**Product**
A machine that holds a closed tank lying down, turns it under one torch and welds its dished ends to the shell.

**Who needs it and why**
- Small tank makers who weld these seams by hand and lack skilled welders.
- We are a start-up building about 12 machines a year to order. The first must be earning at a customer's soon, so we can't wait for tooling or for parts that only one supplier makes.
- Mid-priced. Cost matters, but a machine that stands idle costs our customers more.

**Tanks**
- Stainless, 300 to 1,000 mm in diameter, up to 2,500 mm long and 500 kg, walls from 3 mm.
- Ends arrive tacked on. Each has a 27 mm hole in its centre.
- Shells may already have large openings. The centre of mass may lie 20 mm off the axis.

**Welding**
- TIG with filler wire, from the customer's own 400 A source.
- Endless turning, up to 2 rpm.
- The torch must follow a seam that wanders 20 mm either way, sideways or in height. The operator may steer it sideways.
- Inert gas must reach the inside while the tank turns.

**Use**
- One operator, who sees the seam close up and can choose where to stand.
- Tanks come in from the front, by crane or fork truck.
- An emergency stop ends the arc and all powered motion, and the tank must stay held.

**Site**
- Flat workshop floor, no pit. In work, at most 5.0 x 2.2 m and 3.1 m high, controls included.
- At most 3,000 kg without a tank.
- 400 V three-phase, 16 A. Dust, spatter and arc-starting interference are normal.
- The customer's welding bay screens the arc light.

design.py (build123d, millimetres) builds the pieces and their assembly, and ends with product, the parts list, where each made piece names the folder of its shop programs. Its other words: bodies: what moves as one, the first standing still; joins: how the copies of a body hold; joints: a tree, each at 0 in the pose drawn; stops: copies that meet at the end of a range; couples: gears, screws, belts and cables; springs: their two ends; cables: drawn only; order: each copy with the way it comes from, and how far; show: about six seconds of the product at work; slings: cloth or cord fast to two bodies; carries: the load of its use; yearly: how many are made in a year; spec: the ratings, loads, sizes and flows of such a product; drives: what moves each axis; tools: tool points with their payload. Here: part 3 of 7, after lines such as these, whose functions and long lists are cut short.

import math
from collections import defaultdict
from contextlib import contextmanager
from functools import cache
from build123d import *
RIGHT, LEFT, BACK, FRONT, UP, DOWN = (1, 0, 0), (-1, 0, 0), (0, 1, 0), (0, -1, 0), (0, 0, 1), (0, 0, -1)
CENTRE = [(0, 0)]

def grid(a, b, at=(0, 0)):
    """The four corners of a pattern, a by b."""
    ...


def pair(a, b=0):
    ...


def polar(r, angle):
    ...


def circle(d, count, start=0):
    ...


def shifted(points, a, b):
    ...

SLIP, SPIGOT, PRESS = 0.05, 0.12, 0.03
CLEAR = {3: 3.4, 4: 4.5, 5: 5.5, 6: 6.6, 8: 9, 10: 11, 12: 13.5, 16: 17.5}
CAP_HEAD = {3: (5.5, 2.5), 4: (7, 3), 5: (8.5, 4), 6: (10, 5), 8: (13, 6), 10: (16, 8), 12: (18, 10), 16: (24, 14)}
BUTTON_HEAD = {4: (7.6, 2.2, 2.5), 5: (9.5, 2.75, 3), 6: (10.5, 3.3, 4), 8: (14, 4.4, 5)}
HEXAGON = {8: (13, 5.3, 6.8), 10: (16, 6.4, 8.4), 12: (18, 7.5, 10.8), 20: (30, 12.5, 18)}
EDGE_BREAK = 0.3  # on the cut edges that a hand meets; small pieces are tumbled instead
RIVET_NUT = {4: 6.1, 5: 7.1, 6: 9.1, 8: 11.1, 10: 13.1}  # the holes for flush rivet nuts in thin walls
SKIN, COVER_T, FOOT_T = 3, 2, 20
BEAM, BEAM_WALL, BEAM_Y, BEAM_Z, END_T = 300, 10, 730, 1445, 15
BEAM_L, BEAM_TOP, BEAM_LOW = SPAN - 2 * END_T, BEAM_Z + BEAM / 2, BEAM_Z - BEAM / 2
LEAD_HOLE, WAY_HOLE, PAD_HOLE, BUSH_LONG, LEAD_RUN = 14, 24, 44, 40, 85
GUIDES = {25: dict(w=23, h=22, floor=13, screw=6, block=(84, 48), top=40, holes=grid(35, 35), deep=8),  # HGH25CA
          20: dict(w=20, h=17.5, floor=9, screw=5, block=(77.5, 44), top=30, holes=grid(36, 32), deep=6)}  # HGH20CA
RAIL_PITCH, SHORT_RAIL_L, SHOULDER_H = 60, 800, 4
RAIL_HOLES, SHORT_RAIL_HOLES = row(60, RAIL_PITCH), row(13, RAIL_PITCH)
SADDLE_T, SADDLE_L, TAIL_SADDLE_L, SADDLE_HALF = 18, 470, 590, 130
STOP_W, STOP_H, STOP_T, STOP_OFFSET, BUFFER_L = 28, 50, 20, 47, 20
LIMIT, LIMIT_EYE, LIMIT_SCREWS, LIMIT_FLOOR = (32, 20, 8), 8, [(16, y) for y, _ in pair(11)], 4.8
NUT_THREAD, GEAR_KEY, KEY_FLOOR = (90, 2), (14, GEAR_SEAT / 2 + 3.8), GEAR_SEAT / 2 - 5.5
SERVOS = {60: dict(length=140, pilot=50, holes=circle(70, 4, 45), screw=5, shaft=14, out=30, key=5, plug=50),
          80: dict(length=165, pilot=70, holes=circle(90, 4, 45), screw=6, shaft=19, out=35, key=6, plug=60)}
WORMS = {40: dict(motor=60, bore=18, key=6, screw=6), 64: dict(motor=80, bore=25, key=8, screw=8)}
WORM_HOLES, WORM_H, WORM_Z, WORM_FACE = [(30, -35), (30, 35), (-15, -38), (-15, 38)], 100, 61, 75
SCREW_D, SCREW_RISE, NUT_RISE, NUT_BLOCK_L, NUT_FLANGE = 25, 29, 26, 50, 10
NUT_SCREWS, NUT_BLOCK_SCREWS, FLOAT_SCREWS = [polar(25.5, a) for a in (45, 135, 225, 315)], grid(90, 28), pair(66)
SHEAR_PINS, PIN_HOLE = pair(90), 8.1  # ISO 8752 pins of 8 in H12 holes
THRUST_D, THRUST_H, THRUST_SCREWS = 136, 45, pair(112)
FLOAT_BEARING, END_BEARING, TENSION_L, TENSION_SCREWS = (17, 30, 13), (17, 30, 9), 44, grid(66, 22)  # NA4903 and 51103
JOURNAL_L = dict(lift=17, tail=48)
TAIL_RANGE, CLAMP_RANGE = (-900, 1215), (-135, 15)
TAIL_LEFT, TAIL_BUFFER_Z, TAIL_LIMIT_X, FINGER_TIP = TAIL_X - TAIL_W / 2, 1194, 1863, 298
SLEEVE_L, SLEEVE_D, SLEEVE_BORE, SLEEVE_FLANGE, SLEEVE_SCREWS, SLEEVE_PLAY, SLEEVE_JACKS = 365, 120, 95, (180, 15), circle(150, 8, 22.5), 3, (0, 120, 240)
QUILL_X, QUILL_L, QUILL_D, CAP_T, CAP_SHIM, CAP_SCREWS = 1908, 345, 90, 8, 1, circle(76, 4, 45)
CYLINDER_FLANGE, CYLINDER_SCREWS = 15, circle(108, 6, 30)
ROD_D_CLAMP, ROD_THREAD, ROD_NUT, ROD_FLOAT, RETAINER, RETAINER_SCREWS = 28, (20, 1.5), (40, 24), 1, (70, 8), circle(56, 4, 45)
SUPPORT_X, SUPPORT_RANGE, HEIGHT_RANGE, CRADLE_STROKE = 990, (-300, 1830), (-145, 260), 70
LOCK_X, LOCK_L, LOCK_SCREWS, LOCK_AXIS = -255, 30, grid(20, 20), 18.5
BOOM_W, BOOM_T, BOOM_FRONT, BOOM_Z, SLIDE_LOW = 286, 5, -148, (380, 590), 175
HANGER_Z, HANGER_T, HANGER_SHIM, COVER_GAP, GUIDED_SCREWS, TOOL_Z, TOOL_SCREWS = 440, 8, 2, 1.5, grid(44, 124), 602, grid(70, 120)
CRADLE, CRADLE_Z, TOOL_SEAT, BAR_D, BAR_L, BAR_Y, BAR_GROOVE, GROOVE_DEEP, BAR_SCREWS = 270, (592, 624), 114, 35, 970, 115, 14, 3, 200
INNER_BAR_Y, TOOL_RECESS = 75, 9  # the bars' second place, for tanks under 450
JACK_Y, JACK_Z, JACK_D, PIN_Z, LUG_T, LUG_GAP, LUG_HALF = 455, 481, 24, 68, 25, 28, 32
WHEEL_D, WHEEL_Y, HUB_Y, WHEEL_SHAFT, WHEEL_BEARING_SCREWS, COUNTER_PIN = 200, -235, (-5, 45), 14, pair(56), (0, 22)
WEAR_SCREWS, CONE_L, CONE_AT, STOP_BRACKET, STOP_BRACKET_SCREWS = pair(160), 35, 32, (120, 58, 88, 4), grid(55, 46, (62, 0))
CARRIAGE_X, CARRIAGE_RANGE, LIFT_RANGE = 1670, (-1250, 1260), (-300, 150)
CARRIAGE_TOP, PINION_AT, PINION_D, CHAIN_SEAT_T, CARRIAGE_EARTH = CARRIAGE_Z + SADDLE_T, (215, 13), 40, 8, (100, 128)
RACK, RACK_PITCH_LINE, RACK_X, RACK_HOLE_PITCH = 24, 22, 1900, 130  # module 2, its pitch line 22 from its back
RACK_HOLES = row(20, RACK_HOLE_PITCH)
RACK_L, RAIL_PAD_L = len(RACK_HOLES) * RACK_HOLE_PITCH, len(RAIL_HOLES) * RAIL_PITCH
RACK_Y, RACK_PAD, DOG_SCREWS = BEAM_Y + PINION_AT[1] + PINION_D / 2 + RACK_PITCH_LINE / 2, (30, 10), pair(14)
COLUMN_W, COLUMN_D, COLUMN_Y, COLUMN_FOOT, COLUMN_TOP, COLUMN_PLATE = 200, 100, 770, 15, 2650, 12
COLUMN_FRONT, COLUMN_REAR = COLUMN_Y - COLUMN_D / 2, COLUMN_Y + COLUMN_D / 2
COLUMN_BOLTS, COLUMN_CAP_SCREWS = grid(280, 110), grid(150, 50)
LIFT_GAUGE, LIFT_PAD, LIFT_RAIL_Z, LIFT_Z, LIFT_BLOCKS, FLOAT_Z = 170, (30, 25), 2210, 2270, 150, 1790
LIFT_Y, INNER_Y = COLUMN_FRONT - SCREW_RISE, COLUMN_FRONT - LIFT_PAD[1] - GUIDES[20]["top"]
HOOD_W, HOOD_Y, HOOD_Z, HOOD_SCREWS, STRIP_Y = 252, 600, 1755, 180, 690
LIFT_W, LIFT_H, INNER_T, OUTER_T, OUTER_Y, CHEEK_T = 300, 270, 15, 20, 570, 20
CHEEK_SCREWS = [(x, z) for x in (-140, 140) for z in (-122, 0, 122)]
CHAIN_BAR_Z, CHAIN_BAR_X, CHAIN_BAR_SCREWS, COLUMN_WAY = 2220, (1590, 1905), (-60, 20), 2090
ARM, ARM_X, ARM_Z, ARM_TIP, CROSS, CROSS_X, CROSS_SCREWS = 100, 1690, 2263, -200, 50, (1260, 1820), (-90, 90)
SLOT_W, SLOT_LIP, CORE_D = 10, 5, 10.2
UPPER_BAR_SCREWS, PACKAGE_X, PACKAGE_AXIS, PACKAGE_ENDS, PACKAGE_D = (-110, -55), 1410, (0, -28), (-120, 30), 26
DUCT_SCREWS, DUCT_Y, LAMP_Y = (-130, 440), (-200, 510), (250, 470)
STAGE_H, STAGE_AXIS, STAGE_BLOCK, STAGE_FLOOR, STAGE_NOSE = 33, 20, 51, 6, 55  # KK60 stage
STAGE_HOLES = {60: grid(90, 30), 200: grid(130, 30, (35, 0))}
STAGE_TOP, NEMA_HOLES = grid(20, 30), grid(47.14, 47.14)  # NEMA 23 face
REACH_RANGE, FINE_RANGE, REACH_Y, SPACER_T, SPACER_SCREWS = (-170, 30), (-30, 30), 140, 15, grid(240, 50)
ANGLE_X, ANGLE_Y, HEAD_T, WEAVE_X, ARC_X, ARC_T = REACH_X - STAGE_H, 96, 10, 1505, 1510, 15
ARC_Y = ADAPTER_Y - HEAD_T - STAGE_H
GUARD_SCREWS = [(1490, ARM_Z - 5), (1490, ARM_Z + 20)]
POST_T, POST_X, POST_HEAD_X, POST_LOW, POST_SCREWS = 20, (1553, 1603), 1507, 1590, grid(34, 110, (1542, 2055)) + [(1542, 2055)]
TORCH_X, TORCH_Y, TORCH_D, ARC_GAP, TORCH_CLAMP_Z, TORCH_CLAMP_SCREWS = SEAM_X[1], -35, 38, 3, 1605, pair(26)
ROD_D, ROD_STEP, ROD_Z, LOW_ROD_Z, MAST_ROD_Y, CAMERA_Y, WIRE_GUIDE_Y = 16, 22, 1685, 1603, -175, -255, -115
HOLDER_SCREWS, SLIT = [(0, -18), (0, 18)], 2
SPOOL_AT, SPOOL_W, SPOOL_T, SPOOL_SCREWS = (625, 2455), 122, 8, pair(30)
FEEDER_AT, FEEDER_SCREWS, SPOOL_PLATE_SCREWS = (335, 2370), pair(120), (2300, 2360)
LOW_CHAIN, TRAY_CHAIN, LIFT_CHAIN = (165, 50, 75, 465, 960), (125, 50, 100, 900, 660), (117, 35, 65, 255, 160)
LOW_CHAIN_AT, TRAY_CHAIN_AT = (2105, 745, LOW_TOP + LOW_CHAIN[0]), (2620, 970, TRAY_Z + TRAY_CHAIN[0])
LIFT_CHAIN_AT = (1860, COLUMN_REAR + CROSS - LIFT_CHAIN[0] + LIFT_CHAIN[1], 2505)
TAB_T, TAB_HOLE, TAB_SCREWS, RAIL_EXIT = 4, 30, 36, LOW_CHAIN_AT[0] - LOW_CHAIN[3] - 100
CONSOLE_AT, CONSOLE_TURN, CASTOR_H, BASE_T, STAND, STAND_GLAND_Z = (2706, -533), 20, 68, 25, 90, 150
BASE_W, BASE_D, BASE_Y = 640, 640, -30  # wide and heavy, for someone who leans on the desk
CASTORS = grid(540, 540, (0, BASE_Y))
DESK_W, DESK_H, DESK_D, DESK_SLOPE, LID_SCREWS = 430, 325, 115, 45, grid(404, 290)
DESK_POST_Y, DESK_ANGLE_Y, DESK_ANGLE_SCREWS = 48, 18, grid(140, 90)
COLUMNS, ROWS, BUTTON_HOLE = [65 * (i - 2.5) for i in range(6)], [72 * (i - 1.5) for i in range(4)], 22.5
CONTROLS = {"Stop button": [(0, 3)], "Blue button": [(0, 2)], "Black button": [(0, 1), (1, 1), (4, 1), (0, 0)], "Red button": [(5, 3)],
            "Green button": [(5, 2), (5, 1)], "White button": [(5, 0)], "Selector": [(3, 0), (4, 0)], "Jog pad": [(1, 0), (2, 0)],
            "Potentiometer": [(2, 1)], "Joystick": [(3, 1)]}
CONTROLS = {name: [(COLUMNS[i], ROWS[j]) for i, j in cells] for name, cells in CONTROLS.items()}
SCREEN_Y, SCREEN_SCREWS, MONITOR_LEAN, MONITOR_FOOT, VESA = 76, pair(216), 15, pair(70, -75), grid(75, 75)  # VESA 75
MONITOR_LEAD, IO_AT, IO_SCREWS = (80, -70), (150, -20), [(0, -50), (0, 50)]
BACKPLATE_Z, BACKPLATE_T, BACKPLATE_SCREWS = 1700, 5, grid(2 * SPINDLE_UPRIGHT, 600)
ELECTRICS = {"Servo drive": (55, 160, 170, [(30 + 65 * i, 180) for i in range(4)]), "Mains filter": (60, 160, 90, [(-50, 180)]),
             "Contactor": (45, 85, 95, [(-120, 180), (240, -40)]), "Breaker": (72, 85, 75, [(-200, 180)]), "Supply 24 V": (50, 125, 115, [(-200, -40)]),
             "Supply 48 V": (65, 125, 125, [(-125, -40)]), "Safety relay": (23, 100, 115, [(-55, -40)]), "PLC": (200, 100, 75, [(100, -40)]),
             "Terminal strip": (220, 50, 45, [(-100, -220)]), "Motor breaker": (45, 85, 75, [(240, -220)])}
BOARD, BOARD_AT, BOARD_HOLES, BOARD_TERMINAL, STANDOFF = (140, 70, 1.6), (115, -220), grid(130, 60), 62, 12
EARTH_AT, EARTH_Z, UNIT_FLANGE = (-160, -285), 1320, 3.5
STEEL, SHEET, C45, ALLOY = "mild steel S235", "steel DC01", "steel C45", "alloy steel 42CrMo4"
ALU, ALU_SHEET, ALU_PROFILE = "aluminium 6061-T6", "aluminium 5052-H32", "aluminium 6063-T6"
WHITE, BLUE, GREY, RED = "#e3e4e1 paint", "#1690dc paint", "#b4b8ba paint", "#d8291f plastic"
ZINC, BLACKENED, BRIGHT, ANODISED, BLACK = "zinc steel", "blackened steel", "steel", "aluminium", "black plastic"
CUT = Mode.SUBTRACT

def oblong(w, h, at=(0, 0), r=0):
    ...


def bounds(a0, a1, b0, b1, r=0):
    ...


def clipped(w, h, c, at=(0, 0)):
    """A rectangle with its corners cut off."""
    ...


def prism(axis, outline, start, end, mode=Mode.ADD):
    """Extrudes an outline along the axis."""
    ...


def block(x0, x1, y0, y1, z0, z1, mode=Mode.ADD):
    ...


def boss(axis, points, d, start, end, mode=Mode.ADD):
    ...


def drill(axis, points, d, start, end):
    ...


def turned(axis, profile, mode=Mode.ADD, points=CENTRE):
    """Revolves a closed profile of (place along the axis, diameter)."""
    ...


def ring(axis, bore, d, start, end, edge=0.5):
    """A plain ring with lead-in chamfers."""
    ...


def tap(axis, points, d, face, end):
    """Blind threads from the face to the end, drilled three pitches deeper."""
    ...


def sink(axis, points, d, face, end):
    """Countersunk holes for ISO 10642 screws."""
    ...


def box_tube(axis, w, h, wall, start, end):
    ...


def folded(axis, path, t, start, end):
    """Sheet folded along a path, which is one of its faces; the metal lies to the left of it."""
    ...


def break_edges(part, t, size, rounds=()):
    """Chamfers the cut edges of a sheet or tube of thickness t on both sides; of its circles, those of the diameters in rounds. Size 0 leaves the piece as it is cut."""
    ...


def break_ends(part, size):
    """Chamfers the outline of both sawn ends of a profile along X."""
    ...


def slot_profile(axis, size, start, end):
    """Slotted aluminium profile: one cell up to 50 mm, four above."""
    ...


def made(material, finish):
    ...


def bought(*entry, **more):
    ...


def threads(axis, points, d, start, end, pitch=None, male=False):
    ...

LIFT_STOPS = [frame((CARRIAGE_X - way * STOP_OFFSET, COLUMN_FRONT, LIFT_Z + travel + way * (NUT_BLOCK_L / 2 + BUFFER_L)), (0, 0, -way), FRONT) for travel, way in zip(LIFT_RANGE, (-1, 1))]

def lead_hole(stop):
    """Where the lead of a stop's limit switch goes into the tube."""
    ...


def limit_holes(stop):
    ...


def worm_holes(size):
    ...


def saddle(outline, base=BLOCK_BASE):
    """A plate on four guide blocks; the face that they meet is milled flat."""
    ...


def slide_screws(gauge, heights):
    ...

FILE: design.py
BAR_Z_MID = CRADLE_Z[1] + math.sqrt(BAR_D ** 2 - BAR_GROOVE ** 2) / 2


@made(ALU, ANODISED)
def make_cradle_plate():
    t, seat = CRADLE_Z[1] - CRADLE_Z[0], TOOL_Z - CRADLE_Z[0]
    with BuildPart() as p:
        prism("Z", oblong(CRADLE, CRADLE), 0, t)
        block(-TOOL_SEAT / 2, TOOL_SEAT / 2, -CRADLE / 2, CRADLE / 2, 0, seat, CUT)
        for y, _ in pair(2 * BAR_Y) + pair(2 * INNER_BAR_Y):
            block(-CRADLE / 2, CRADLE / 2, y - BAR_GROOVE / 2, y + BAR_GROOVE / 2, t - GROOVE_DEEP, t, CUT)
        drill("Z", TOOL_SCREWS, CLEAR[8], 0, t)
        drill("Z", TOOL_SCREWS, 14, t - TOOL_RECESS, t)
        sink("Z", grid(BAR_SCREWS, 2 * BAR_Y) + grid(BAR_SCREWS, 2 * INNER_BAR_Y), 8, 0, t)
    return p.part


@made("stainless steel 304", "stainless steel")
def make_cradle_bar():
    with BuildPart() as p:
        boss("X", CENTRE, BAR_D, -BAR_L / 2, BAR_L / 2)
        tap("Z", pair(BAR_SCREWS), 8, -BAR_D / 2, 0)
    return p.part


# ---------------------------------------------------------------- carriage and column
TRAY_TAB = TRAY_CHAIN_AT[0] - TRAY_CHAIN[4] - TAB_HOLE - CARRIAGE_X
TRAY_ARM_SCREWS = pair(30, 122)


@made(STEEL, BLUE)
def make_carriage_plate():
    with BuildPart() as p:
        saddle(bounds(-SADDLE_L / 2, 295, -140, 140, 8))
        sink("Z", [(b, a - STOP_OFFSET) for a, b in DOG_SCREWS], 6, SADDLE_T, 0)
        drill("Z", shifted(COLUMN_BOLTS, 0, COLUMN_Y - BEAM_Y), 12, 0, SADDLE_T)
        drill("Z", [PINION_AT], 48, 0, SADDLE_T)
        drill("Z", shifted([(b, -a) for a, b in WORM_HOLES], *PINION_AT), 6, 0, SADDLE_T)
        drill("Z", shifted(TRAY_ARM_SCREWS, TRAY_TAB, 0), 6, 0, SADDLE_T)
        drill("Z", [CARRIAGE_EARTH], 5, 0, SADDLE_T)
    return p.part


@made(STEEL, ZINC)
def make_chain_arm():
    y = TRAY_CHAIN_AT[1] - BEAM_Y
    with BuildPart() as p:
        prism("Z", bounds(-28, 28, 108, y + 50, 4), 0, CHAIN_SEAT_T)
        drill("Z", TRAY_ARM_SCREWS, CLEAR[6], 0, CHAIN_SEAT_T)
        drill("Z", [(0, y + s) for s, _ in pair(TAB_SCREWS)], 8, 0, CHAIN_SEAT_T)
    return p.part


@made(STEEL, WHITE)
def make_column_foot():
    with BuildPart() as p:
        prism("Z", oblong(320, 150, r=8), 0, COLUMN_FOOT)
        drill("Z", COLUMN_BOLTS, CLEAR[12], 0, COLUMN_FOOT)
    return p.part


COLUMN_Z = (CARRIAGE_TOP + COLUMN_FOOT, COLUMN_TOP - 2 * COLUMN_PLATE)


@made(STEEL, WHITE)
def make_column():
    with BuildPart() as p:
        box_tube("Z", COLUMN_W, COLUMN_D, 6, 0, COLUMN_Z[1] - COLUMN_Z[0])
        drill("Y", shifted(FLOAT_SCREWS, 0, FLOAT_Z - COLUMN_Z[0]), 6, -COLUMN_D / 2, 0)
        drill("Y", [(x, CHAIN_BAR_Z - COLUMN_Z[0]) for x in CHAIN_BAR_SCREWS], RIVET_NUT[8], 0, COLUMN_D / 2)
        drill("Y", [(lead_hole(at).X - CARRIAGE_X, lead_hole(at).Z - COLUMN_Z[0]) for at in LIFT_STOPS], LEAD_HOLE, -COLUMN_D / 2, 0)
        drill("Y", [(q.X - CARRIAGE_X, q.Z - COLUMN_Z[0]) for at in LIFT_STOPS for q in limit_holes(at)], 3, -COLUMN_D / 2, 0)
        drill("Y", [(0, COLUMN_WAY - COLUMN_Z[0])], WAY_HOLE, 0, COLUMN_D / 2)
    return p.part


@made(STEEL, WHITE)
def make_column_cap():
    with BuildPart() as p:
        prism("Z", oblong(COLUMN_W, COLUMN_D, r=12), 0, COLUMN_PLATE)
        drill("Z", COLUMN_CAP_SCREWS, 10, 0, COLUMN_PLATE)
    return p.part


@made(STEEL, WHITE)
def make_lift_rail_pad():
    with BuildPart() as p:
        prism("X", bounds(-LIFT_PAD[0] / 2, LIFT_PAD[0] / 2, 0, LIFT_PAD[1]), -SHORT_RAIL_L / 2, SHORT_RAIL_L / 2)
        tap("Z", SHORT_RAIL_HOLES, 5, LIFT_PAD[1], LIFT_PAD[1] - 10)
    return p.part


def hood_seat(rear):
    """A plate that the column's covers are screwed to; its origin is on the lift screw."""
    half, front, mid = HOOD_W / 2 - COVER_T, HOOD_Y + COVER_T - LIFT_Y, COLUMN_PLATE / 2
    prism("Z", bounds(-half, half, front, rear - LIFT_Y, 4), 0, COLUMN_PLATE)
    tap("Y", pair(HOOD_SCREWS, mid), 5, front, front + 10)
    for s in (-1, 1):
        tap("X", [(STRIP_Y - LIFT_Y, mid)], 5, s * half, s * (half - 10))


@made(STEEL, WHITE)
def make_column_shelf():
    with BuildPart() as p:
        hood_seat(COLUMN_FRONT)
    return p.part


@made(STEEL, WHITE)
def make_column_top():
    with BuildPart() as p:
        hood_seat(COLUMN_REAR)
        drill("Z", CENTRE, 34, 0, COLUMN_PLATE)
        drill("Z", THRUST_SCREWS, 10, 0, COLUMN_PLATE)
        drill("Z", shifted(COLUMN_CAP_SCREWS, 0, COLUMN_Y - LIFT_Y), CLEAR[10], 0, COLUMN_PLATE)
    return p.part


HOOD_H = COLUMN_TOP - HOOD_Z + COLUMN_PLATE
HOOD_SCREW_Z = (COLUMN_PLATE / 2, HOOD_H - COLUMN_PLATE / 2)


@made(SHEET, BLUE)
def make_column_cover(edge=EDGE_BREAK):
    with BuildPart() as p:
        folded("Z", [(-HOOD_W / 2, 36), (-HOOD_W / 2, 0), (HOOD_W / 2, 0), (HOOD_W / 2, 36)], COVER_T, -4, HOOD_H + 4)
        drill("Y", [q for z in HOOD_SCREW_Z for q in pair(HOOD_SCREWS, z)], CLEAR[5], 0, COVER_T)
        break_edges(p.part, COVER_T, edge)
    return p.part


@made(SHEET, BLUE)
def make_column_strip(edge=EDGE_BREAK):
    with BuildPart() as p:
        prism("X", bounds(-18, 18, -4, HOOD_H + 4, 2), -COVER_T / 2, COVER_T / 2)
        drill("X", [(0, z) for z in HOOD_SCREW_Z], CLEAR[5], -COVER_T / 2, COVER_T / 2)
        break_edges(p.part, COVER_T, edge)
    return p.part


@made(ALU, ANODISED)
def make_inner_slide():
    with BuildPart() as p:
        prism("Y", oblong(LIFT_W, LIFT_H), -INNER_T, 0)
        drill("Y", slide_screws(LIFT_GAUGE, (-LIFT_BLOCKS / 2, LIFT_BLOCKS / 2)), CLEAR[5], -INNER_T, 0)
        drill("Y", NUT_BLOCK_SCREWS, CLEAR[8], -INNER_T, 0)
        drill("Y", CHEEK_SCREWS, 8, -INNER_T, 0)
    return p.part


CHEEK_L = INNER_Y - INNER_T - OUTER_Y - OUTER_T
LIFT_TAB_Z = LIFT_CHAIN_AT[2] - LIFT_CHAIN[4] - TAB_HOLE
CHEEK_TAPS = pair(30, LIFT_TAB_Z - LIFT_Z)


@made(ALU, ANODISED)
def make_slide_cheek():
    with BuildPart() as p:
        prism("X", oblong(CHEEK_L, LIFT_H), -CHEEK_T / 2, CHEEK_T / 2)
        drill("Y", [(0, z) for _, z in CHEEK_SCREWS[:3]], CLEAR[8], -CHEEK_L / 2, CHEEK_L / 2)
        drill("X", CHEEK_TAPS, 6, -CHEEK_T / 2, CHEEK_T / 2)
    return p.part


ARM_CORES = grid(ARM / 2, ARM / 2)
CROSS_Z = ARM_Z - ARM / 2 - CROSS / 2

BAR_SLOT_SCREWS = [(x, CROSS_Z) for x in CROSS_SCREWS] + [(x, CROSS_Z + CROSS) for x in UPPER_BAR_SCREWS]
CORNER_HOLE = 28


@made(ALU, ANODISED)
def make_outer_slide(edge=EDGE_BREAK):
    with BuildPart() as p:
        prism("Y", oblong(LIFT_W, LIFT_H), 0, OUTER_T)
        drill("Y", CHEEK_SCREWS, CLEAR[8], 0, OUTER_T)
        sink("Y", shifted(ARM_CORES, ARM_X - CARRIAGE_X, ARM_Z - LIFT_Z), 12, OUTER_T, 0)
        sink("Y", shifted(BAR_SLOT_SCREWS, 0, -LIFT_Z), 8, OUTER_T, 0)
        drill("Y", [(ARM_X + ARM / 2 + CORNER_HOLE - CARRIAGE_X, ARM_Z + ARM / 4 - LIFT_Z)], 8, 0, OUTER_T)
        tap("X", [(OUTER_T / 2, z - LIFT_Z) for z in SPOOL_PLATE_SCREWS], 8, -LIFT_W / 2, 20 - LIFT_W / 2)
        break_edges(p.part, OUTER_T, edge)
    return p.part


LIFT_TAB_Y = LIFT_CHAIN_AT[1] - LIFT_CHAIN[0] + LIFT_CHAIN[1]
CHEEK_Y = OUTER_Y + OUTER_T + CHEEK_L / 2


@made(STEEL, ZINC)
def make_chain_bracket():
    y, x = LIFT_TAB_Y + 4 - CHEEK_Y, LIFT_CHAIN_AT[0] - CARRIAGE_X - LIFT_W / 2
    with BuildPart() as p:
        folded("Z", [(x + 35, y), (0, y), (0, -28)], 4, -15, 15)
        drill("X", [(a, 0) for a, _ in CHEEK_TAPS], CLEAR[6], 0, 4)
        drill("Y", shifted(pair(TAB_SCREWS), x, 0), CLEAR[8], y - 4, y)
    return p.part


@made(ALU_PROFILE, ANODISED)
def make_chain_bar(edge=EDGE_BREAK):
    with BuildPart() as p:
        slot_profile("X", CROSS, CHAIN_BAR_X[0] - CARRIAGE_X, CHAIN_BAR_X[1] - CARRIAGE_X)
        drill("Y", [(x, 0) for x in CHAIN_BAR_SCREWS], CLEAR[8], -CROSS / 2, CROSS / 2)
        break_ends(p.part, edge)
    return p.part


# ---------------------------------------------------------------- arm and torch head
@made(ALU_PROFILE, ANODISED)
def make_arm():
    with BuildPart() as p:
        slot_profile("Y", ARM, ARM_TIP - OUTER_Y, 0)
        drill("Y", ARM_CORES, 12, -28, 0)
    return p.part


@made(ALU_PROFILE, ANODISED)
def make_cross_bar(edge=EDGE_BREAK):
    with BuildPart() as p:
        slot_profile("X", CROSS, 0, CROSS_X[1] - CROSS_X[0])
        break_ends(p.part, edge)
    return p.part


@made(ALU_PROFILE, ANODISED)
def make_upper_bar(edge=EDGE_BREAK):
    with BuildPart() as p:
        slot_profile("X", CROSS, 0, ARM_X - ARM / 2 - CROSS_X[0])
        break_ends(p.part, edge)
    return p.part


@made(ALU_SHEET, GREY)
def make_cable_duct(edge=EDGE_BREAK):
    with BuildPart() as p:
        folded("Y", [(-25, 47), (-25, 0), (25, 0), (25, 47)], COVER_T, *DUCT_Y)
        drill("Z", [(0, y) for y in DUCT_SCREWS], CLEAR[8], 0, COVER_T)
        break_edges(p.part, COVER_T, edge)
    return p.part


@made(ALU_SHEET, ANODISED)
def make_lamp_bracket():
    with BuildPart() as p:
        folded("Z", [(0, 50), (0, 0), (120, 0)], SKIN, -78, 22)
        prism("Y", [(-1, -20), (14, -20), (55, -45), (55, -80), (-1, -80)], 0, 50, CUT)
        prism("Y", [(14, 22), (55, -12), (121, -12), (121, 23), (14, 23)], 0, 50, CUT)
        drill("X", [(30, 0)], CLEAR[8], 0, SKIN)
    return p.part


@made(STEEL, BLUE)
def make_spool_plate(edge=EDGE_BREAK):
    (y, z), slide_mid = SPOOL_AT, OUTER_Y + OUTER_T / 2
    with BuildPart() as p:
        outline = [(235, 2280, 10), (y + 70, 2280, 30), (y + 70, z + 70, 70), (y - 70, z + 70, 70), (y - 70, 2390, 8), (470, 2390, 8), (470, 2462, 15), (235, 2462, 15)]
        prism("X", [(a - y, b - z, r) for a, b, r in outline], -SPOOL_T, 0)
        sink("X", [(slide_mid - y, h - z) for h in SPOOL_PLATE_SCREWS], 8, -SPOOL_T, 0)
        drill("X", SPOOL_SCREWS, 8, -SPOOL_T, 0)
        drill("X", shifted(FEEDER_SCREWS, FEEDER_AT[0] - y, FEEDER_AT[1] - z), CLEAR[8], -SPOOL_T, 0)
        break_edges(p.part, SPOOL_T, edge)
    return p.part


@made(ALU, ANODISED)
def make_reach_spacer():
    with BuildPart() as p:
        prism("X", oblong(280, 84, r=4), 0, SPACER_T)
        sink("X", SPACER_SCREWS, 8, 0, SPACER_T)
        drill("X", [(-a, b) for a, b in STAGE_HOLES[200]], 5, 0, SPACER_T)
    return p.part


@made(ALU_PROFILE, ANODISED)
def make_head_angle():
    with BuildPart() as p:
        prism("Z", [(0, 0), (0, 80), (-HEAD_T, 80), (-HEAD_T, HEAD_T), (-150, HEAD_T), (-150, 0)], -38, 38)
        drill("X", shifted(STAGE_TOP, REACH_Y - ANGLE_Y, 0), CLEAR[5], -HEAD_T, 0)
        drill("Y", shifted(STAGE_HOLES[60], WEAVE_X - ANGLE_X, 0) + shifted(GUARD_SCREWS, -ANGLE_X, -ARM_Z), 5, 0, HEAD_T)
    return p.part


@made(ALU_SHEET, "#c9c8c4 paint")
def make_motor_guard(edge=EDGE_BREAK):
    rear = HEAD_T + COVER_T
    with BuildPart() as p:
        folded("Z", [(5, rear), (-200, rear), (-200, -58), (-125, -58)], COVER_T, -15, 165)
        block(-110, 6, 0, rear, 40, 165, CUT)
        drill("Y", shifted(GUARD_SCREWS, -WEAVE_X, -ARM_Z), CLEAR[5], HEAD_T, rear)
        break_edges(p.part, COVER_T, edge)
    return p.part


@made(ALU, ANODISED)
def make_stage_adapter():
    with BuildPart() as p:
        prism("Y", bounds(-25, ARC_X - WEAVE_X + 30, -60, 60, 4), -HEAD_T, 0)
        sink("Y", STAGE_TOP, 5, -HEAD_T, 0)
        drill("Y", shifted([(b, a) for a, b in STAGE_HOLES[60]], ARC_X - WEAVE_X, 0), 5, -HEAD_T, 0)
    return p.part


@made(ALU, ANODISED)
def make_arc_slide(edge=EDGE_BREAK):  # its neck is cranked, so that it passes the reach motor at full weave
    left, right = POST_HEAD_X - 2 - ARC_X, POST_X[1] + 4 - ARC_X
    with BuildPart() as p:
        prism("Y", [(-30, 28), (-30, -65), (left, -90, 10), (left, -283), (right, -283), (right, -123), (left + 60, -123, 3), (left + 60, -90), (30, -65, 10), (30, 28)], -ARC_T, 0)
        sink("Y", [(b, a) for a, b in STAGE_TOP], 5, -ARC_T, 0)
        sink("Y", shifted(POST_SCREWS, -ARC_X, -ARM_Z), 6, -ARC_T, 0)
        break_edges(p.part, ARC_T, edge)
    return p.part


POST_MID = sum(POST_X) / 2


@made(ALU, ANODISED)
def make_torch_post(edge=EDGE_BREAK):
    left, half = POST_HEAD_X - POST_MID, (POST_X[1] - POST_X[0]) / 2
    with BuildPart() as p:
        prism("Y", [(-half, 0), (half, 0), (half, 540), (left, 540), (left, 392), (-half, 392, 4)], 0, POST_T)
        drill("Y", shifted(POST_SCREWS, -POST_MID, -POST_LOW), 6, 0, POST_T)
        drill("Y", shifted(TORCH_CLAMP_SCREWS, 0, TORCH_CLAMP_Z - POST_LOW), CLEAR[6], 0, POST_T)
        tap("X", shifted(HOLDER_SCREWS, POST_T / 2, ROD_Z - POST_LOW), 6, half, half - 14)
        break_edges(p.part, POST_T, edge)
    return p.part


@made(ALU, "black anodised aluminium")
def make_torch_clamp():
    """A slit collar round the torch's barrel."""
    rear, post = ARC_Y - TORCH_Y, POST_MID - TORCH_X
    with BuildPart() as p:
        prism("Z", [(post - 22, rear, 2), (post - 22, 25, 4), (-27, 10, 12), (-27, -27, 5), (42, -27, 3), (42, 16, 3), (24, 16, 12), (24, rear, 2)], -13, 13)
        drill("Z", CENTRE, TORCH_D + SLIP, -13, 13)
        block(0, 42, -SLIT / 2, SLIT / 2, -13, 13, CUT)
        drill("Y", [(31, 0)], CLEAR[6], -27, 0)
        drill("Y", [(31, 0)], 6, 0, 28)
        tap("Y", shifted(TORCH_CLAMP_SCREWS, post, 0), 6, rear, rear - 13)
    return p.part


@made(ALU, "black anodised aluminium")
def make_rod_holder():
    with BuildPart() as p:
        prism("Y", bounds(0, ROD_STEP + 16, -26, 26, 3), -10, 10)
        drill("Y", [(ROD_STEP, 0)], ROD_D + SLIP, -10, 10)
        drill("X", HOLDER_SCREWS, CLEAR[6], 0, ROD_STEP + 16)
        drill("X", CENTRE, 6, ROD_STEP, ROD_STEP + 16)
    return p.part


@made(ALU, "black anodised aluminium")
def make_cross_clamp():
    with BuildPart() as p:
        prism("Z", bounds(-16, ROD_STEP + 16, -14, 14, 4), -14, 14)
        drill("Z", CENTRE, ROD_D + SLIP, -14, 14)
        drill("Y", [(ROD_STEP, 0)], ROD_D + SLIP, -14, 14)
        drill("X", CENTRE, 6, -16, 0)
        drill("X", CENTRE, 6, ROD_STEP, ROD_STEP + 16)
    return p.part


def rod(length):
    with BuildPart() as p:
        boss("Z", CENTRE, ROD_D, 0, length)
    return p.part


@made(C45, ZINC)
def make_long_rod():
    return rod(630)


@made(C45, ZINC)
def make_upright_rod():
    return rod(440)


@made(C45, ZINC)
def make_short_rod():
    return rod(200)


# ---------------------------------------------------------------- console
STAND_CORES = grid(STAND / 2, STAND / 2)
STAND_Z = CASTOR_H + BASE_T


@made(STEEL, WHITE)
def make_console_base(edge=EDGE_BREAK):
    with BuildPart() as p:
        prism("Z", oblong(BASE_W, BASE_D, (0, BASE_Y), 45), 0, BASE_T)
        drill("Z", STAND_CORES, CLEAR[12], 0, BASE_T)
        drill("Z", CASTORS, 10, 0, BASE_T)
        break_edges(p.part, BASE_T, edge)
    return p.part


STAND_L = 1099


@made(ALU_PROFILE, ANODISED)
def make_console_post():
    with BuildPart() as p:
        slot_profile("Z", STAND, 0, STAND_L + STAND)
        split(bisect_by=Plane((0, 0, STAND_L), z_dir=(0, -1, 1)), keep=Keep.BOTTOM)
        drill("Z", STAND_CORES, 12, 0, 28)
        drill("Y", [(0, STAND_GLAND_Z - STAND_Z)], 20, 15, STAND / 2)
    return p.part


DESK_ANGLE_HOLES = pair(STAND / 2 / math.cos(math.radians(DESK_SLOPE)), -30)


@made(STEEL, WHITE)
def make_desk_angle():
    with BuildPart() as p:
        folded("Y", [(42, 0), (0, 0), (0, -48)], SKIN, -65, 65)
        drill("X", DESK_ANGLE_HOLES, CLEAR[8], 0, SKIN)
        drill("Z", [(a - STAND / 2, b) for a, b in DESK_ANGLE_SCREWS[2:]], RIVET_NUT[6], -SKIN, 0)
    return p.part


DESK_HALF = DESK_H / 2 - 2 * COVER_T


@made(SHEET, WHITE)
def make_desk_shell(edge=EDGE_BREAK):
    with BuildPart() as p:
        folded("X", [(-DESK_HALF, -COVER_T), (-DESK_HALF, -DESK_D), (DESK_HALF, -DESK_D), (DESK_HALF, -COVER_T)], COVER_T, -DESK_W / 2, DESK_W / 2)
        drill("Z", shifted(DESK_ANGLE_SCREWS, 0, DESK_ANGLE_Y), CLEAR[6], -DESK_D, COVER_T - DESK_D)
        drill("Z", [(0, DESK_POST_Y)], 44, -DESK_D, COVER_T - DESK_D)
        drill("Z", shifted(IO_SCREWS, *IO_AT), CLEAR[4], -DESK_D, COVER_T - DESK_D)
        drill("Y", MONITOR_FOOT, RIVET_NUT[4], 0, DESK_HALF)
        drill("Y", [MONITOR_LEAD], LEAD_HOLE, 0, DESK_HALF)
        break_edges(p.part, COVER_T, edge)
    return p.part


@made(SHEET, WHITE)
def make_desk_end():
    half = DESK_HALF - COVER_T
    with BuildPart() as p:
        folded("Y", [(0, COVER_T - DESK_D), (0, -COVER_T), (-24, -COVER_T)], COVER_T, -half, half)
        for s in (-1, 1):
            prism("X", [(s * half, -DESK_D), (s * half, 4.5 - DESK_D), (s * (half - 4.5), -DESK_D)], -COVER_T, 0, CUT)
        drill("Z", [(a - DESK_W / 2, b) for a, b in LID_SCREWS[2:]], RIVET_NUT[4], -2 * COVER_T, -COVER_T)
    return p.part


@made(SHEET, WHITE)
def make_desk_lid(edge=EDGE_BREAK):
    with BuildPart() as p:
        folded("X", [(DESK_H / 2, -16), (DESK_H / 2, 0), (-DESK_H / 2, 0), (-DESK_H / 2, -16)], COVER_T, -DESK_W / 2, DESK_W / 2)
        drill("Z", [at for places in CONTROLS.values() for at in places], BUTTON_HOLE, -COVER_T, 0)
        prism("Z", oblong(198, 128, (0, SCREEN_Y), 2), -COVER_T, 0, CUT)
        drill("Z", LID_SCREWS + shifted(SCREEN_SCREWS, 0, SCREEN_Y), CLEAR[4], -COVER_T, 0)
        break_edges(p.part, COVER_T, edge)
    return p.part


MONITOR_KNEE, MONITOR_WAY = (0, -45), polar(1, 90 - MONITOR_LEAN - DESK_SLOPE)
MONITOR_UP = 105


def monitor_plane():
    """The monitor's back, about the top middle of the desk's rear wall."""
    (y, z), (u, v) = MONITOR_KNEE, MONITOR_WAY
    return Plane((0, y + u * MONITOR_UP, z + v * MONITOR_UP), x_dir=RIGHT, z_dir=(0, -v, u))


@made(STEEL, "black paint")
def make_monitor_bracket():
    (y, z), (u, v), reach = MONITOR_KNEE, MONITOR_WAY, MONITOR_UP + 50
    with BuildPart() as p:
        folded("X", [(y + u * reach, z + v * reach), (y, z), (y, -92)], SKIN, -50, 50)
        drill("Y", MONITOR_FOOT, CLEAR[4], 0, SKIN)
        with Locations(monitor_plane()), Locations(*VESA):
            Hole(CLEAR[4] / 2, SKIN)
    return p.part


# ---------------------------------------------------------------- electrics
def unit_screws(name):
    _, h, _, places = ELECTRICS[name]
    return [(y, z + s * (h / 2 + 6)) for y, z in places for s in (-1, 1)]


@made(STEEL, ZINC)
def make_mounting_plate():
    with BuildPart() as p:
        prism("X", oblong(580, 640, r=5), -BACKPLATE_T, 0)
        drill("X", BACKPLATE_SCREWS, CLEAR[5], -BACKPLATE_T, 0)
        drill("X", [q for name in ELECTRICS for q in unit_screws(name)], 4, -BACKPLATE_T, 0)
        drill("X", shifted(BOARD_HOLES, *BOARD_AT), 4.2, -BACKPLATE_T, 0)
        drill("X", [EARTH_AT], 5, -BACKPLATE_T, 0)
    return p.part


@made("FR4", "green plastic")
def make_arc_voltage_board():  # blocks the arc starter's high frequency, divides the arc voltage, and hands it to the PLC through an isolation amplifier
    with BuildPart() as p:
        prism("Z", oblong(*BOARD[:2]), 0, BOARD[2])
        drill("Z", BOARD_HOLES, 3.2, 0, BOARD[2])
    return p.part


# ---------------------------------------------------------------- bought parts
def socket(across_flats, top, depth):
    prism("Z", circle(across_flats / math.cos(math.radians(30)), 6), top - depth, top, CUT)


STANDARDS = {"Screw": "ISO4762", "Button screw": "ISO7380", "Sunk screw": "ISO10642", "Bolt": "ISO4017", "Set screw": "ISO4026"}


@cache
def make_screw(kind, d, length):
    with BuildPart() as p:
        if kind == "Screw":
            head, key = CAP_HEAD[d]
            turned("Z", [(-length, 0), (-length, d), (0, d), (0, head), (d, head), (d, 0)])
            socket(key, d, d / 2)
        elif kind == "Button screw":
            head, high, key = BUTTON_HEAD[d]
            turned("Z", [(-length, 0), (-length, d), (0, d), (0, head), (0.3 * high, head), (high, head / 2), (high, 0)])
            socket(key, high, high / 2)
        elif kind == "Sunk screw":
            turned("Z", [(-length, 0), (-length, d), (-0.62 * d, d), (0, 2.24 * d), (0, 0)])
            socket(0.6 * d, 0, 0.4 * d)
        elif kind == "Bolt":
            boss("Z", CENTRE, d, -length, 0)
            prism("Z", circle(HEXAGON[d][0] / math.cos(math.radians(30)), 6), 0, HEXAGON[d][1])
        else:
            boss("Z", CENTRE, d, -length, 0)
            socket(d / 2, 0, d / 2)
    return p.part


def hexagon(across_flats):
    return circle(across_flats / math.cos(math.radians(30)), 6)


@cache
def make_nut(d):
    with BuildPart() as p:
        prism("Z", hexagon(HEXAGON[d][0]), 0, HEXAGON[d][2])
        drill("Z", CENTRE, d, 0, HEXAGON[d][2])
    return p.part


@cache
def make_ring(bore, d, h):
    with BuildPart() as p:
        boss("Z", CENTRE, d, 0, h)
        drill("Z", CENTRE, bore, 0, h)
    return p.part


@cache
def make_key(w, h, length):
    with BuildPart() as p:
        prism("Z", oblong(length, w, r=w / 2), 0, h)
    return p.part


@bought("parallel key DIN 6885 B 14x9x28", BRIGHT, 28)
def make_gear_key():
    with BuildPart() as p:
        prism("Z", oblong(28, GEAR_KEY[0]), 0, 9)
    return p.part


@bought("spring pin ISO 8752 8 x 30", BLACKENED, 7)
def make_spring_pin():
    return make_ring(5, PIN_HOLE + PRESS, 30)


@cache
def make_rivet_nut(d):  # without the bulge that setting raises behind the wall
    with BuildPart() as p:
        turned("Z", [(0, d + 0.4), (0, RIVET_NUT[d]), (-2 * d, RIVET_NUT[d]), (-2 * d, d), (-d / 2, d), (-d / 2, d + 0.4)])
    return p.part


@cache
def make_lock_nut(bore, d, h):
    with BuildPart() as p:
        turned("Z", [(0, bore), (0, (bore + d) / 2 + 2), (h / 4, d), (h, d), (h, bore)])
        with PolarLocations(d / 2, 4):
            Box(d / 14, d / 10, 2 * h, mode=CUT)
    return p.part


def raceway(size, z):
    bore, d, w = size
    return (bore + d) / 2 + (d - bore) * (0.27 - 0.26 * z / w)


@cache
def make_bearing_cone(size):
    bore, _, w = size
    with BuildPart() as p:
        turned("Z", [(0, bore), (0, raceway(size, 0)), (0.92 * w, raceway(size, 0.92 * w)), (0.92 * w, bore)])
    return p.part


@cache
def make_bearing_cup(size, width):
    _, d, w = size
    with BuildPart() as p:
        turned("Z", [(w - width, raceway(size, w - width) + SLIP), (w - width, d), (w, d), (w, raceway(size, w) + SLIP)])
    return p.part


@cache
def make_seal(bore, d, h):
    with BuildPart() as p:
        turned("Z", [(0, bore), (0, bore + 3), (0.7 * h, bore + 4), (0.7 * h, d - 4), (0, d - 4), (0, d), (h, d), (h, bore + 2), (0.3 * h, bore)])
    return p.part


@cache
def make_rail(size, length):
    g, holes = GUIDES[size], RAIL_HOLES if size == 25 else SHORT_RAIL_HOLES
    w, h = g["w"] / 2, g["h"]
    flank = [(w, 0), (w, 0.25 * h), (w - 3, 0.4 * h), (w - 3, 0.55 * h), (w, 0.7 * h), (w, h)]
    with BuildPart() as p:
        prism("X", flank + [(-a, b) for a, b in flank[::-1]], -length / 2, length / 2)
        drill("Z", holes, g["screw"] + 1, 0, h)
        drill("Z", holes, g["screw"] + 5, g["floor"], h)
    return p.part


@cache
def make_guide_block(size):
    g = GUIDES[size]
    (length, wide), w, h = g["block"], g["w"] / 2 + SLIP, g["h"]
    flank = [(w, 0), (w, 0.25 * h), (w - 2.9, 0.4 * h), (w - 2.9, 0.55 * h), (w, 0.7 * h), (w, h + SLIP)]
    with BuildPart() as p:
        block(13 - length / 2, length / 2 - 13, -wide / 2, wide / 2, 5, g["top"])
        block(-length / 2, length / 2, 1 - wide / 2, wide / 2 - 1, 5, g["top"] - 2)
        prism("X", flank + [(-a, b) for a, b in flank[::-1]], -length / 2, length / 2, CUT)
        drill("Z", g["holes"], g["screw"], g["top"] - g["deep"], g["top"])
    return p.part


def key_top(d, w):
    return d / 2 + {5: 2, 6: 2.5, 8: 3}[w]


def servo_plugs(size):
    return pair(22, SERVOS[size]["length"] - 25)


@cache
def make_servo(size):
    s, half = SERVOS[size], size / 2
    with BuildPart() as p:
        prism("Z", oblong(size, size, r=5), 0, 8)
        prism("Z", clipped(size, size, 0.3 * size), 8, s["length"])
        boss("Z", CENTRE, s["pilot"], -3, 0)
        boss("Y", servo_plugs(size), 18, half, s["plug"])
        drill("Z", s["holes"], CLEAR[s["screw"]], 0, 8)
        drill("Z", CENTRE, s["shaft"] + SLIP, -3, s["length"] - 20)
        drill("Z", CENTRE, size / 2 + 1, 20 - SLIP, s["length"] - 50 + SLIP)
    return p.part


@cache
def make_servo_rotor(size):
    s = SERVOS[size]
    with BuildPart() as p:
        boss("Z", CENTRE, s["shaft"], -s["out"], s["length"] - 22)
        boss("Z", CENTRE, size / 2, 20, s["length"] - 50)
        block(-s["key"] / 2, s["key"] / 2, 0, key_top(s["shaft"], s["key"]), 2 - s["out"], -8)
    return p.part


def motor_holes(size):
    return shifted(SERVOS[WORMS[size]["motor"]]["holes"], -size, WORM_Z * size / 40)


@cache
def make_worm_case(size):
    k, w = size / 40, WORMS[size]
    top, face, worm, motor = WORM_H * k, WORM_FACE * k, [(-size, WORM_Z * k)], SERVOS[w["motor"]]
    with BuildPart() as p:
        prism("Z", bounds(-42 * k, 50 * k, -50 * k, 50 * k, 14 * k), 22 * k, top)
        for i in range(5):
            block(44 * k, 50 * k, -50 * k, 50 * k, (34 + 12 * i) * k, (41 + 12 * i) * k, CUT)
            block(-10 * k, 44 * k, -50 * k, -45 * k, (34 + 12 * i) * k, (41 + 12 * i) * k, CUT)
        turned("Z", [(0, 0), (0, 104 * k), (8 * k, 104 * k), (8 * k, 64 * k), (22 * k, 64 * k), (22 * k, 0)])
        boss("Z", worm_holes(size), 12 * k, 8 * k, 22 * k)
        boss("Y", worm, 50 * k, -56 * k, face - 12)
        prism("Y", oblong(w["motor"], w["motor"], worm[0], 5), face - 12, face)
        drill("Z", worm_holes(size), CLEAR[w["screw"]], 0, top)
        drill("Z", CENTRE, 34 * k + SLIP, 0, top)
        drill("Z", CENTRE, 62 * k, (WORM_Z - 12) * k - SLIP, (WORM_Z + 12) * k + SLIP)
        turned("Y", [(-56 * k, 0), (-56 * k, 38 * k), (-52 * k, 38 * k), (-52 * k, 19 * k + SLIP), (-20 * k - SLIP, 19 * k + SLIP), (-20 * k - SLIP, 21 * k), (20 * k + SLIP, 21 * k),
                     (20 * k + SLIP, 19 * k + SLIP), (35 * k - SLIP, 19 * k + SLIP), (35 * k - SLIP, 26 * k + SLIP), (face - 4, 26 * k + SLIP),
                     (face - 4, motor["pilot"] + SLIP), (face, motor["pilot"] + SLIP), (face, 0)], CUT, worm)
        drill("Y", motor_holes(size), motor["screw"], face - 12, face)
    return p.part


@cache
def make_worm_cap(size):
    k = size / 40
    with BuildPart() as p:
        boss("Y", [(-size, WORM_Z * k)], 38 * k, -57 * k, -52 * k)
    return p.part


@cache
def make_worm(size):
    k, s = size / 40, SERVOS[WORMS[size]["motor"]]
    face, z = WORM_FACE * k, WORM_Z * k
    with BuildPart() as p:
        turned("Y", [(-52 * k + SLIP, 0), (-52 * k + SLIP, 19 * k), (-20 * k, 19 * k), (-20 * k, 20 * k - SLIP), (20 * k, 20 * k - SLIP), (20 * k, 19 * k), (35 * k, 19 * k), (35 * k, 26 * k), (face - 4, 26 * k), (face - 4, s["shaft"]), (face - s["out"] - 1, s["shaft"]), (face - s["out"] - 1, 0)], points=[(-size, z)])
        block(-size - s["key"] / 2, -size + s["key"] / 2, face - s["out"] - 1, face, z, z + key_top(s["shaft"], s["key"]) + 0.3, CUT)
    return p.part


@cache
def make_worm_wheel(size, bore, key=0):
    k = size / 40
    with BuildPart() as p:
        boss("Z", CENTRE, 34 * k, 0, WORM_H * k)
        boss("Z", CENTRE, 60 * k, (WORM_Z - 12) * k, (WORM_Z + 12) * k)
        drill("Z", CENTRE, bore, 0, WORM_H * k)
        if key:
            block(-key / 2, key / 2, 0, key_top(bore, key) + 0.3, 0, WORM_H * k, CUT)
    return p.part


STUB_FLOOR = 5.5


def output_stub(start):
    """The keyed end that a size 40 worm wheel takes."""
    boss("Z", CENTRE, WORMS[40]["bore"], start, start + WORM_H - 1)
    prism("Y", bounds(-3, 3, start + 30, start + 80, 3), STUB_FLOOR, 12, CUT)


@cache
def make_ball_screw(axis):
    shoulder, end, d = -SCREW_LENGTH[axis], -SCREW_LENGTH[axis] - JOURNAL_L[axis], FLOAT_BEARING[0] + 0.01
    with BuildPart() as p:
        turned("Z", [(end, 0), (end, d - 1), (end + 0.5, d), (shoulder, d), (shoulder, SCREW_D), (5, SCREW_D), (5, 20), (THRUST_H - 3, 20), (THRUST_H - 3, 18), (THRUST_H, 18), (THRUST_H, 0)])
        output_stub(THRUST_H)
    return p.part


@cache
def make_ball_nut():
    half = NUT_BLOCK_L / 2
    with BuildPart() as p:
        boss("Z", CENTRE, 62, half, half + NUT_FLANGE)
        block(-31, 31, -24, 24, half, half + NUT_FLANGE, Mode.INTERSECT)
        boss("Z", CENTRE, 40, -half, half)
        drill("Z", CENTRE, SCREW_D + SLIP, -half, half + NUT_FLANGE)
        drill("Z", NUT_SCREWS, CLEAR[6], half, half + NUT_FLANGE)
    return p.part


RACK_SET = "rack and pinion set, module 2, 20 teeth, ground"


@bought(RACK_SET, BLACKENED, 10800)
def make_rack():  # 24 x 24; rack and pinion are drawn to their pitch lines
    with BuildPart() as p:
        block(-RACK_L / 2, RACK_L / 2, -RACK_PITCH_LINE / 2, RACK_PITCH_LINE / 2, 0, RACK)
        drill("Z", RACK_HOLES, CLEAR[6], 0, RACK)
        drill("Z", RACK_HOLES, 11, RACK - 7, RACK)
    return p.part


@bought(RACK_SET, BLACKENED, 620, threads("Z", CENTRE, 6, WORM_H - 1, WORM_H - 17))
def make_rack_pinion():
    low = BEAM_TOP + RACK_PAD[1] + 2 - CARRIAGE_TOP
    with BuildPart() as p:
        turned("Z", [(low, 0), (low, PINION_D - 0.4), (low + RACK, PINION_D - 0.4), (low + RACK, 28), (0, 28), (0, 0)])
        output_stub(0)
        drill("Z", CENTRE, 6, WORM_H - 17, WORM_H)
    return p.part


def stage_half(stroke):
    return (STAGE_BLOCK + stroke) / 2


@cache
def make_stage(stroke):
    half, screw = stage_half(stroke), [(0, STAGE_AXIS)]
    with BuildPart() as p:
        block(-half - 11, half + STAGE_NOSE - 10, -30, 30, 0, 26)
        block(-half - 11, -half, -22, 22, 0, 30)
        block(half, half + 16, -22, 22, 0, 30)
        prism("X", oblong(57, 57, screw[0], 4), half + STAGE_NOSE - 10, half + STAGE_NOSE)
        block(-half, half, -22, 22, STAGE_FLOOR, 30, CUT)
        block(-half, half, -25, 25, 14, 20, CUT)
        block(half + 16, half + STAGE_NOSE - 10, -14, 14, STAGE_FLOOR, 30, CUT)
        drill("X", screw, 12 + SLIP, -half - 8, half + 16)
        drill("X", screw, 38.1 + SLIP, half + STAGE_NOSE - 10, half + STAGE_NOSE)
        drill("X", shifted(NEMA_HOLES, *screw[0]), 4, half + STAGE_NOSE - 10, half + STAGE_NOSE)
        drill("Z", STAGE_HOLES[stroke], CLEAR[5], 0, STAGE_FLOOR)
    return p.part


@cache
def make_stage_screw(stroke):
    """The ball screw with its coupling, whose bore has a flat."""
    half, screw = stage_half(stroke), [(0, STAGE_AXIS)]
    with BuildPart() as p:
        boss("X", screw, 12, SLIP - half - 8, half + 17)
        boss("X", screw, 20, half + 16 + SLIP, half + STAGE_NOSE - 6)
        drill("X", screw, 8, half + STAGE_NOSE - 22, half + STAGE_NOSE)
        block(half + STAGE_NOSE - 22, half + STAGE_NOSE - 6, -3, 3, STAGE_AXIS + 3.5, STAGE_AXIS + 5)
    return p.part


@cache
def make_stage_carriage():
    half = STAGE_BLOCK / 2
    with BuildPart() as p:
        block(-half, half, SLIP - 22, 22 - SLIP, STAGE_FLOOR + 5.5, STAGE_H)
        block(-half, half, SLIP - 25, 25 - SLIP, 14 + SLIP, 20 - SLIP)
        drill("X", [(0, STAGE_AXIS)], 12 + SLIP, -half, half)
        drill("Z", STAGE_TOP, 5, STAGE_H - 10, STAGE_H)
    return p.part


@cache
def make_stepper():
    with BuildPart() as p:
        prism("X", oblong(57, 57, r=4), 0, 5)
        prism("X", clipped(57, 57, 15.5), 5, 76)
        boss("X", CENTRE, 38.1, -1.6, 0)
        drill("X", NEMA_HOLES, CLEAR[4], 0, 5)
        drill("X", CENTRE, 8 + SLIP, -1.6, 66)
        drill("X", CENTRE, 27, 12 - SLIP, 48 + SLIP)
    return p.part


@cache
def make_stepper_rotor():
    with BuildPart() as p:
        boss("X", CENTRE, 8, -21, 64)
        boss("X", CENTRE, 26, 12, 48)
        block(-21, -4, -4, 4, 3.5, 4, CUT)
    return p.part


CLAMP_CYLINDER = "hydraulic cylinder 63/28 x 150, 30 bar, front flange with pilot, pilot check valve and pressure switch"
CYLINDER_X = TAIL_LEFT + SLEEVE_L
ROD_END = QUILL_X + QUILL_L - CYLINDER_X
ROD_TIP = ROD_END - ROD_NUT[1] + 2


@bought(CLAMP_CYLINDER, "black paint", 7200)
def make_clamp_cylinder():
    pilot = SLEEVE_BORE - SPIGOT
    with BuildPart() as p:
        turned("X", [(-3, 0), (-3, pilot - 1), (-2.5, pilot), (0, pilot), (0, SLEEVE_D), (CYLINDER_FLANGE, SLEEVE_D), (CYLINDER_FLANGE, 75), (232, 75), (232, 0)])
        block(60, 180, 30, 70, -16, 16)
        drill("X", CYLINDER_SCREWS, CLEAR[6], 0, CYLINDER_FLANGE)
        drill("X", CENTRE, ROD_D_CLAMP + SLIP, -3, 30)
        drill("X", CENTRE, 63, 30, 60 + CLAMP_RANGE[1] - CLAMP_RANGE[0])
    return p.part


@bought(CLAMP_CYLINDER, "chrome", 1800, threads("X", CENTRE, ROD_THREAD[0], ROD_END, ROD_TIP, ROD_THREAD[1], True))
def make_clamp_piston():
    at, d = 30 - CLAMP_RANGE[0], ROD_THREAD[0]
    with BuildPart() as p:
        turned("X", [(ROD_TIP, 0), (ROD_TIP, d), (ROD_END, d), (ROD_END, ROD_D_CLAMP), (at, ROD_D_CLAMP), (at, 63 - SLIP), (at + 30, 63 - SLIP), (at + 30, 0)])
    return p.part


GUIDED = "guided hydraulic cylinder 63 x 70, 22 bar, with pilot check valve and reed switches"
GUIDE_RODS, TOOL_TOP = [(0, -92), (0, 92)], TOOL_Z - HANGER_Z


@bought(GUIDED, ANODISED, 7000, threads("Z", GUIDED_SCREWS, 8, 0, 18))
def make_cradle_cylinder():
    with BuildPart() as p:
        prism("Z", oblong(116, 240, r=6), 0, 135)
        drill("Z", CENTRE, 63, 12, 37 + CRADLE_STROKE)
        drill("Z", CENTRE, 30 + SLIP, 12, 135)
        drill("Z", GUIDE_RODS, 30 + SLIP, 4, 135)
        drill("Z", GUIDED_SCREWS, 8, 0, 18)
    return p.part

@bought(GUIDED, ANODISED, 4600, threads("Z", TOOL_SCREWS, 8, TOOL_TOP, TOOL_TOP - 25))
def make_cradle_piston():
    with BuildPart() as p:
        prism("Z", oblong(112, 236, r=6), TOOL_TOP - 25, TOOL_TOP)
        boss("Z", CENTRE, 63 - SLIP, 12, 37)
        boss("Z", CENTRE, 30, 37, TOOL_TOP - 25)
        boss("Z", GUIDE_RODS, 30, 6, TOOL_TOP - 25)
        drill("Z", TOOL_SCREWS, 8, TOOL_TOP - 25, TOOL_TOP)
    return p.part


JACK = "worm gearbox jack 10 kN, 5:1, self-locking, with lead screw Tr24x5 and rod end"


@bought(JACK, BLACKENED, 2700)
def make_jack_screw():
    with BuildPart() as p:
        prism("X", [(-22, -22, 22), (22, -22, 22), (22, 34), (-22, 34)], 0.1 - LUG_GAP / 2, LUG_GAP / 2 - 0.1)
        boss("Z", CENTRE, 38, 34, 78)
        boss("Z", CENTRE, JACK_D, 78, JACK_Z + HEIGHT_RANGE[1] + 15 - PIN_Z)
        drill("X", CENTRE, 16 + SLIP, -LUG_GAP / 2, LUG_GAP / 2)
    return p.part


HANDWHEEL = "two-spoke handwheel 200 with revolving handle, bore 14, keyed"
HANDLE_AT = [polar(WHEEL_D / 2 - 11, -100)]


@bought(HANDWHEEL, ANODISED, 780)
def make_handwheel():
    with BuildPart() as p:
        turned("Y", [(-14, WHEEL_D - 44, 9), (-14, WHEEL_D, 10), (10, WHEEL_D, 10), (10, WHEEL_D - 44, 9)])
        prism("Y", [polar(WHEEL_D / 2 - 8, 69), polar(WHEEL_D / 2 - 8, 91), polar(27, 170), polar(WHEEL_D / 2 - 8, 249), polar(WHEEL_D / 2 - 8, 271), polar(27, 350)], -4, 6)
        boss("Y", CENTRE, 42, *HUB_Y)
        drill("Y", CENTRE, WHEEL_SHAFT, *HUB_Y)
        block(-2.5, 2.5, *HUB_Y, 0, -key_top(WHEEL_SHAFT, 5) - 0.3, CUT)
        drill("Y", HANDLE_AT, 8, -14, 0)
    return p.part


@bought(HANDWHEEL, BLACK, 70)
def make_wheel_handle():
    with BuildPart() as p:
        turned("Y", [(0, 0), (0, 8), (-14, 8), (-14, 18), (-40, 20), (-100, 27, 6), (-100, 0)], points=HANDLE_AT)
    return p.part


COUNTER = "mechanical position counter, hollow shaft 14 with set screw"


@bought(COUNTER, BLACKENED, 10)
def make_counter_sleeve():
    with BuildPart() as p:
        ring("Y", WHEEL_SHAFT, 22, WHEEL_Y + HUB_Y[1] - BOOM_FRONT + 4, -31 - SLIP)
    return p.part


@bought(COUNTER, RED, 50)
def make_position_counter():
    with BuildPart() as p:
        prism("Y", [(-17, -17, 16), (17, -17, 16), (17, 42, 4), (-17, 42, 4)], -31, 0)
        boss("Y", [COUNTER_PIN], 6.8, 0, COVER_T)
        drill("Y", CENTRE, WHEEL_SHAFT + 0.2, -31, 0)
        block(-12, 12, -31, -30, 24, 36, CUT)
    return p.part


@bought("two-bolt flange bearing 14, plain", BLACK, 25, threads("Y", WHEEL_BEARING_SCREWS, 5, 0, 8))
def make_flange_bearing():
    with BuildPart() as p:
        prism("Y", oblong(74, 26, r=13), 0, 8)
        boss("Y", CENTRE, 30, 0, 13.8)
        drill("Y", CENTRE, WHEEL_SHAFT + SLIP, 0, 14)
        drill("Y", WHEEL_BEARING_SCREWS, 5, 0, 8)
    return p.part


RAIL_CLAMP = "manual rail clamp HK25, 1200 N, with adjustable lever"


@bought(RAIL_CLAMP, "nickel", 330, threads("Z", LOCK_SCREWS, 6, GUIDES[25]["top"], GUIDES[25]["top"] - 8) + threads("Y", [(0, LOCK_AXIS)], 8, 24, 12))
def make_rail_clamp():  # squeezes the rail's flanks, and puts no load on the guide blocks
    g = GUIDES[25]
    with BuildPart() as p:
        block(-LOCK_L / 2, LOCK_L / 2, -24, 24, 5, g["top"])
        block(-LOCK_L / 2, LOCK_L / 2, -g["w"] / 2, g["w"] / 2 + 0.5, 0, g["h"] + 0.5, CUT)
        drill("Z", LOCK_SCREWS, 6, g["top"] - 8, g["top"])
        drill("Y", [(0, LOCK_AXIS)], 8, g["w"] / 2, 24)
    return p.part


@bought(RAIL_CLAMP, BLACK, 90, threads("Z", CENTRE, 8, 22, 0, male=True))
def make_clamping_lever():
    with BuildPart() as p:
        turned("Z", [(0, 0), (0, 8), (22, 8), (22, 16), (44, 20, 4), (44, 0)])
        prism("Y", [(0, 28), (78, 42, 4), (78, 52, 4), (0, 42)], -6, 6)
    return p.part


@bought("rubber buffer 20 x 20, M6 stud", "black rubber", 15, threads("Z", CENTRE, 6, 0, -15, male=True))
def make_buffer():
    with BuildPart() as p:
        turned("Z", [(-15, 0), (-15, 6), (0, 6), (0, 20), (BUFFER_L, 20, 2), (BUFFER_L, 0)])
    return p.part


@bought("conical rubber buffer 35 x 35, M8 stud", "black rubber", 40, threads("Z", CENTRE, 8, 0, -14, male=True))
def make_cone_buffer():
    with BuildPart() as p:
        turned("Z", [(-14, 0), (-14, 8), (0, 8), (0, 35), (8, 34), (CONE_L, 13, 3), (CONE_L, 0)])
    return p.part


@bought("lock nut M12x1 for an inductive switch", "nickel", 4, threads("Z", CENTRE, 12, 0, 4, 1))
def make_switch_nut():
    with BuildPart() as p:
        prism("Z", hexagon(17), 0, 4)
        drill("Z", CENTRE, 12, 0, 4)
    return p.part


@bought("inductive switch M12, 24 V PNP, flush, range 4 mm", "nickel", 30, threads("Z", CENTRE, 12, 0, -50, 1, True))
def make_proximity_switch():
    with BuildPart() as p:
        turned("Z", [(-58, 0), (-58, 8), (-50, 8), (-50, 12), (0, 12), (0, 0)])
    return p.part


@bought("flat inductive switch 32 x 20 x 8, 24 V PNP, normally closed, range 5 mm", "#e07a28 plastic", 25)
def make_limit_switch():  # its origin is under the eye that the dog passes
    length, wide, high = LIMIT
    with BuildPart() as p:
        prism("Z", bounds(-LIMIT_EYE, length - LIMIT_EYE, -wide / 2, wide / 2, 1.5), 0, high)
        drill("Z", CENTRE, LIMIT_EYE, high - 0.3, high)
        drill("Z", LIMIT_SCREWS, CLEAR[3], 0, high)
        drill("Z", LIMIT_SCREWS, 6, LIMIT_FLOOR, high)
    return p.part


@bought("slot nut M8 for slot 10", ZINC, 12, threads("Z", CENTRE, 8, -0.5, -9))
def make_slot_nut():
    with BuildPart() as p:
        prism("X", [(4.8, -0.5), (-4.8, -0.5), (-4.8, -SLOT_LIP), (-8.8, -SLOT_LIP), (-8.8, -9), (8.8, -9), (8.8, -SLOT_LIP), (4.8, -SLOT_LIP)], -10, 10)
        drill("Z", CENTRE, 8, -9, 0)
    return p.part
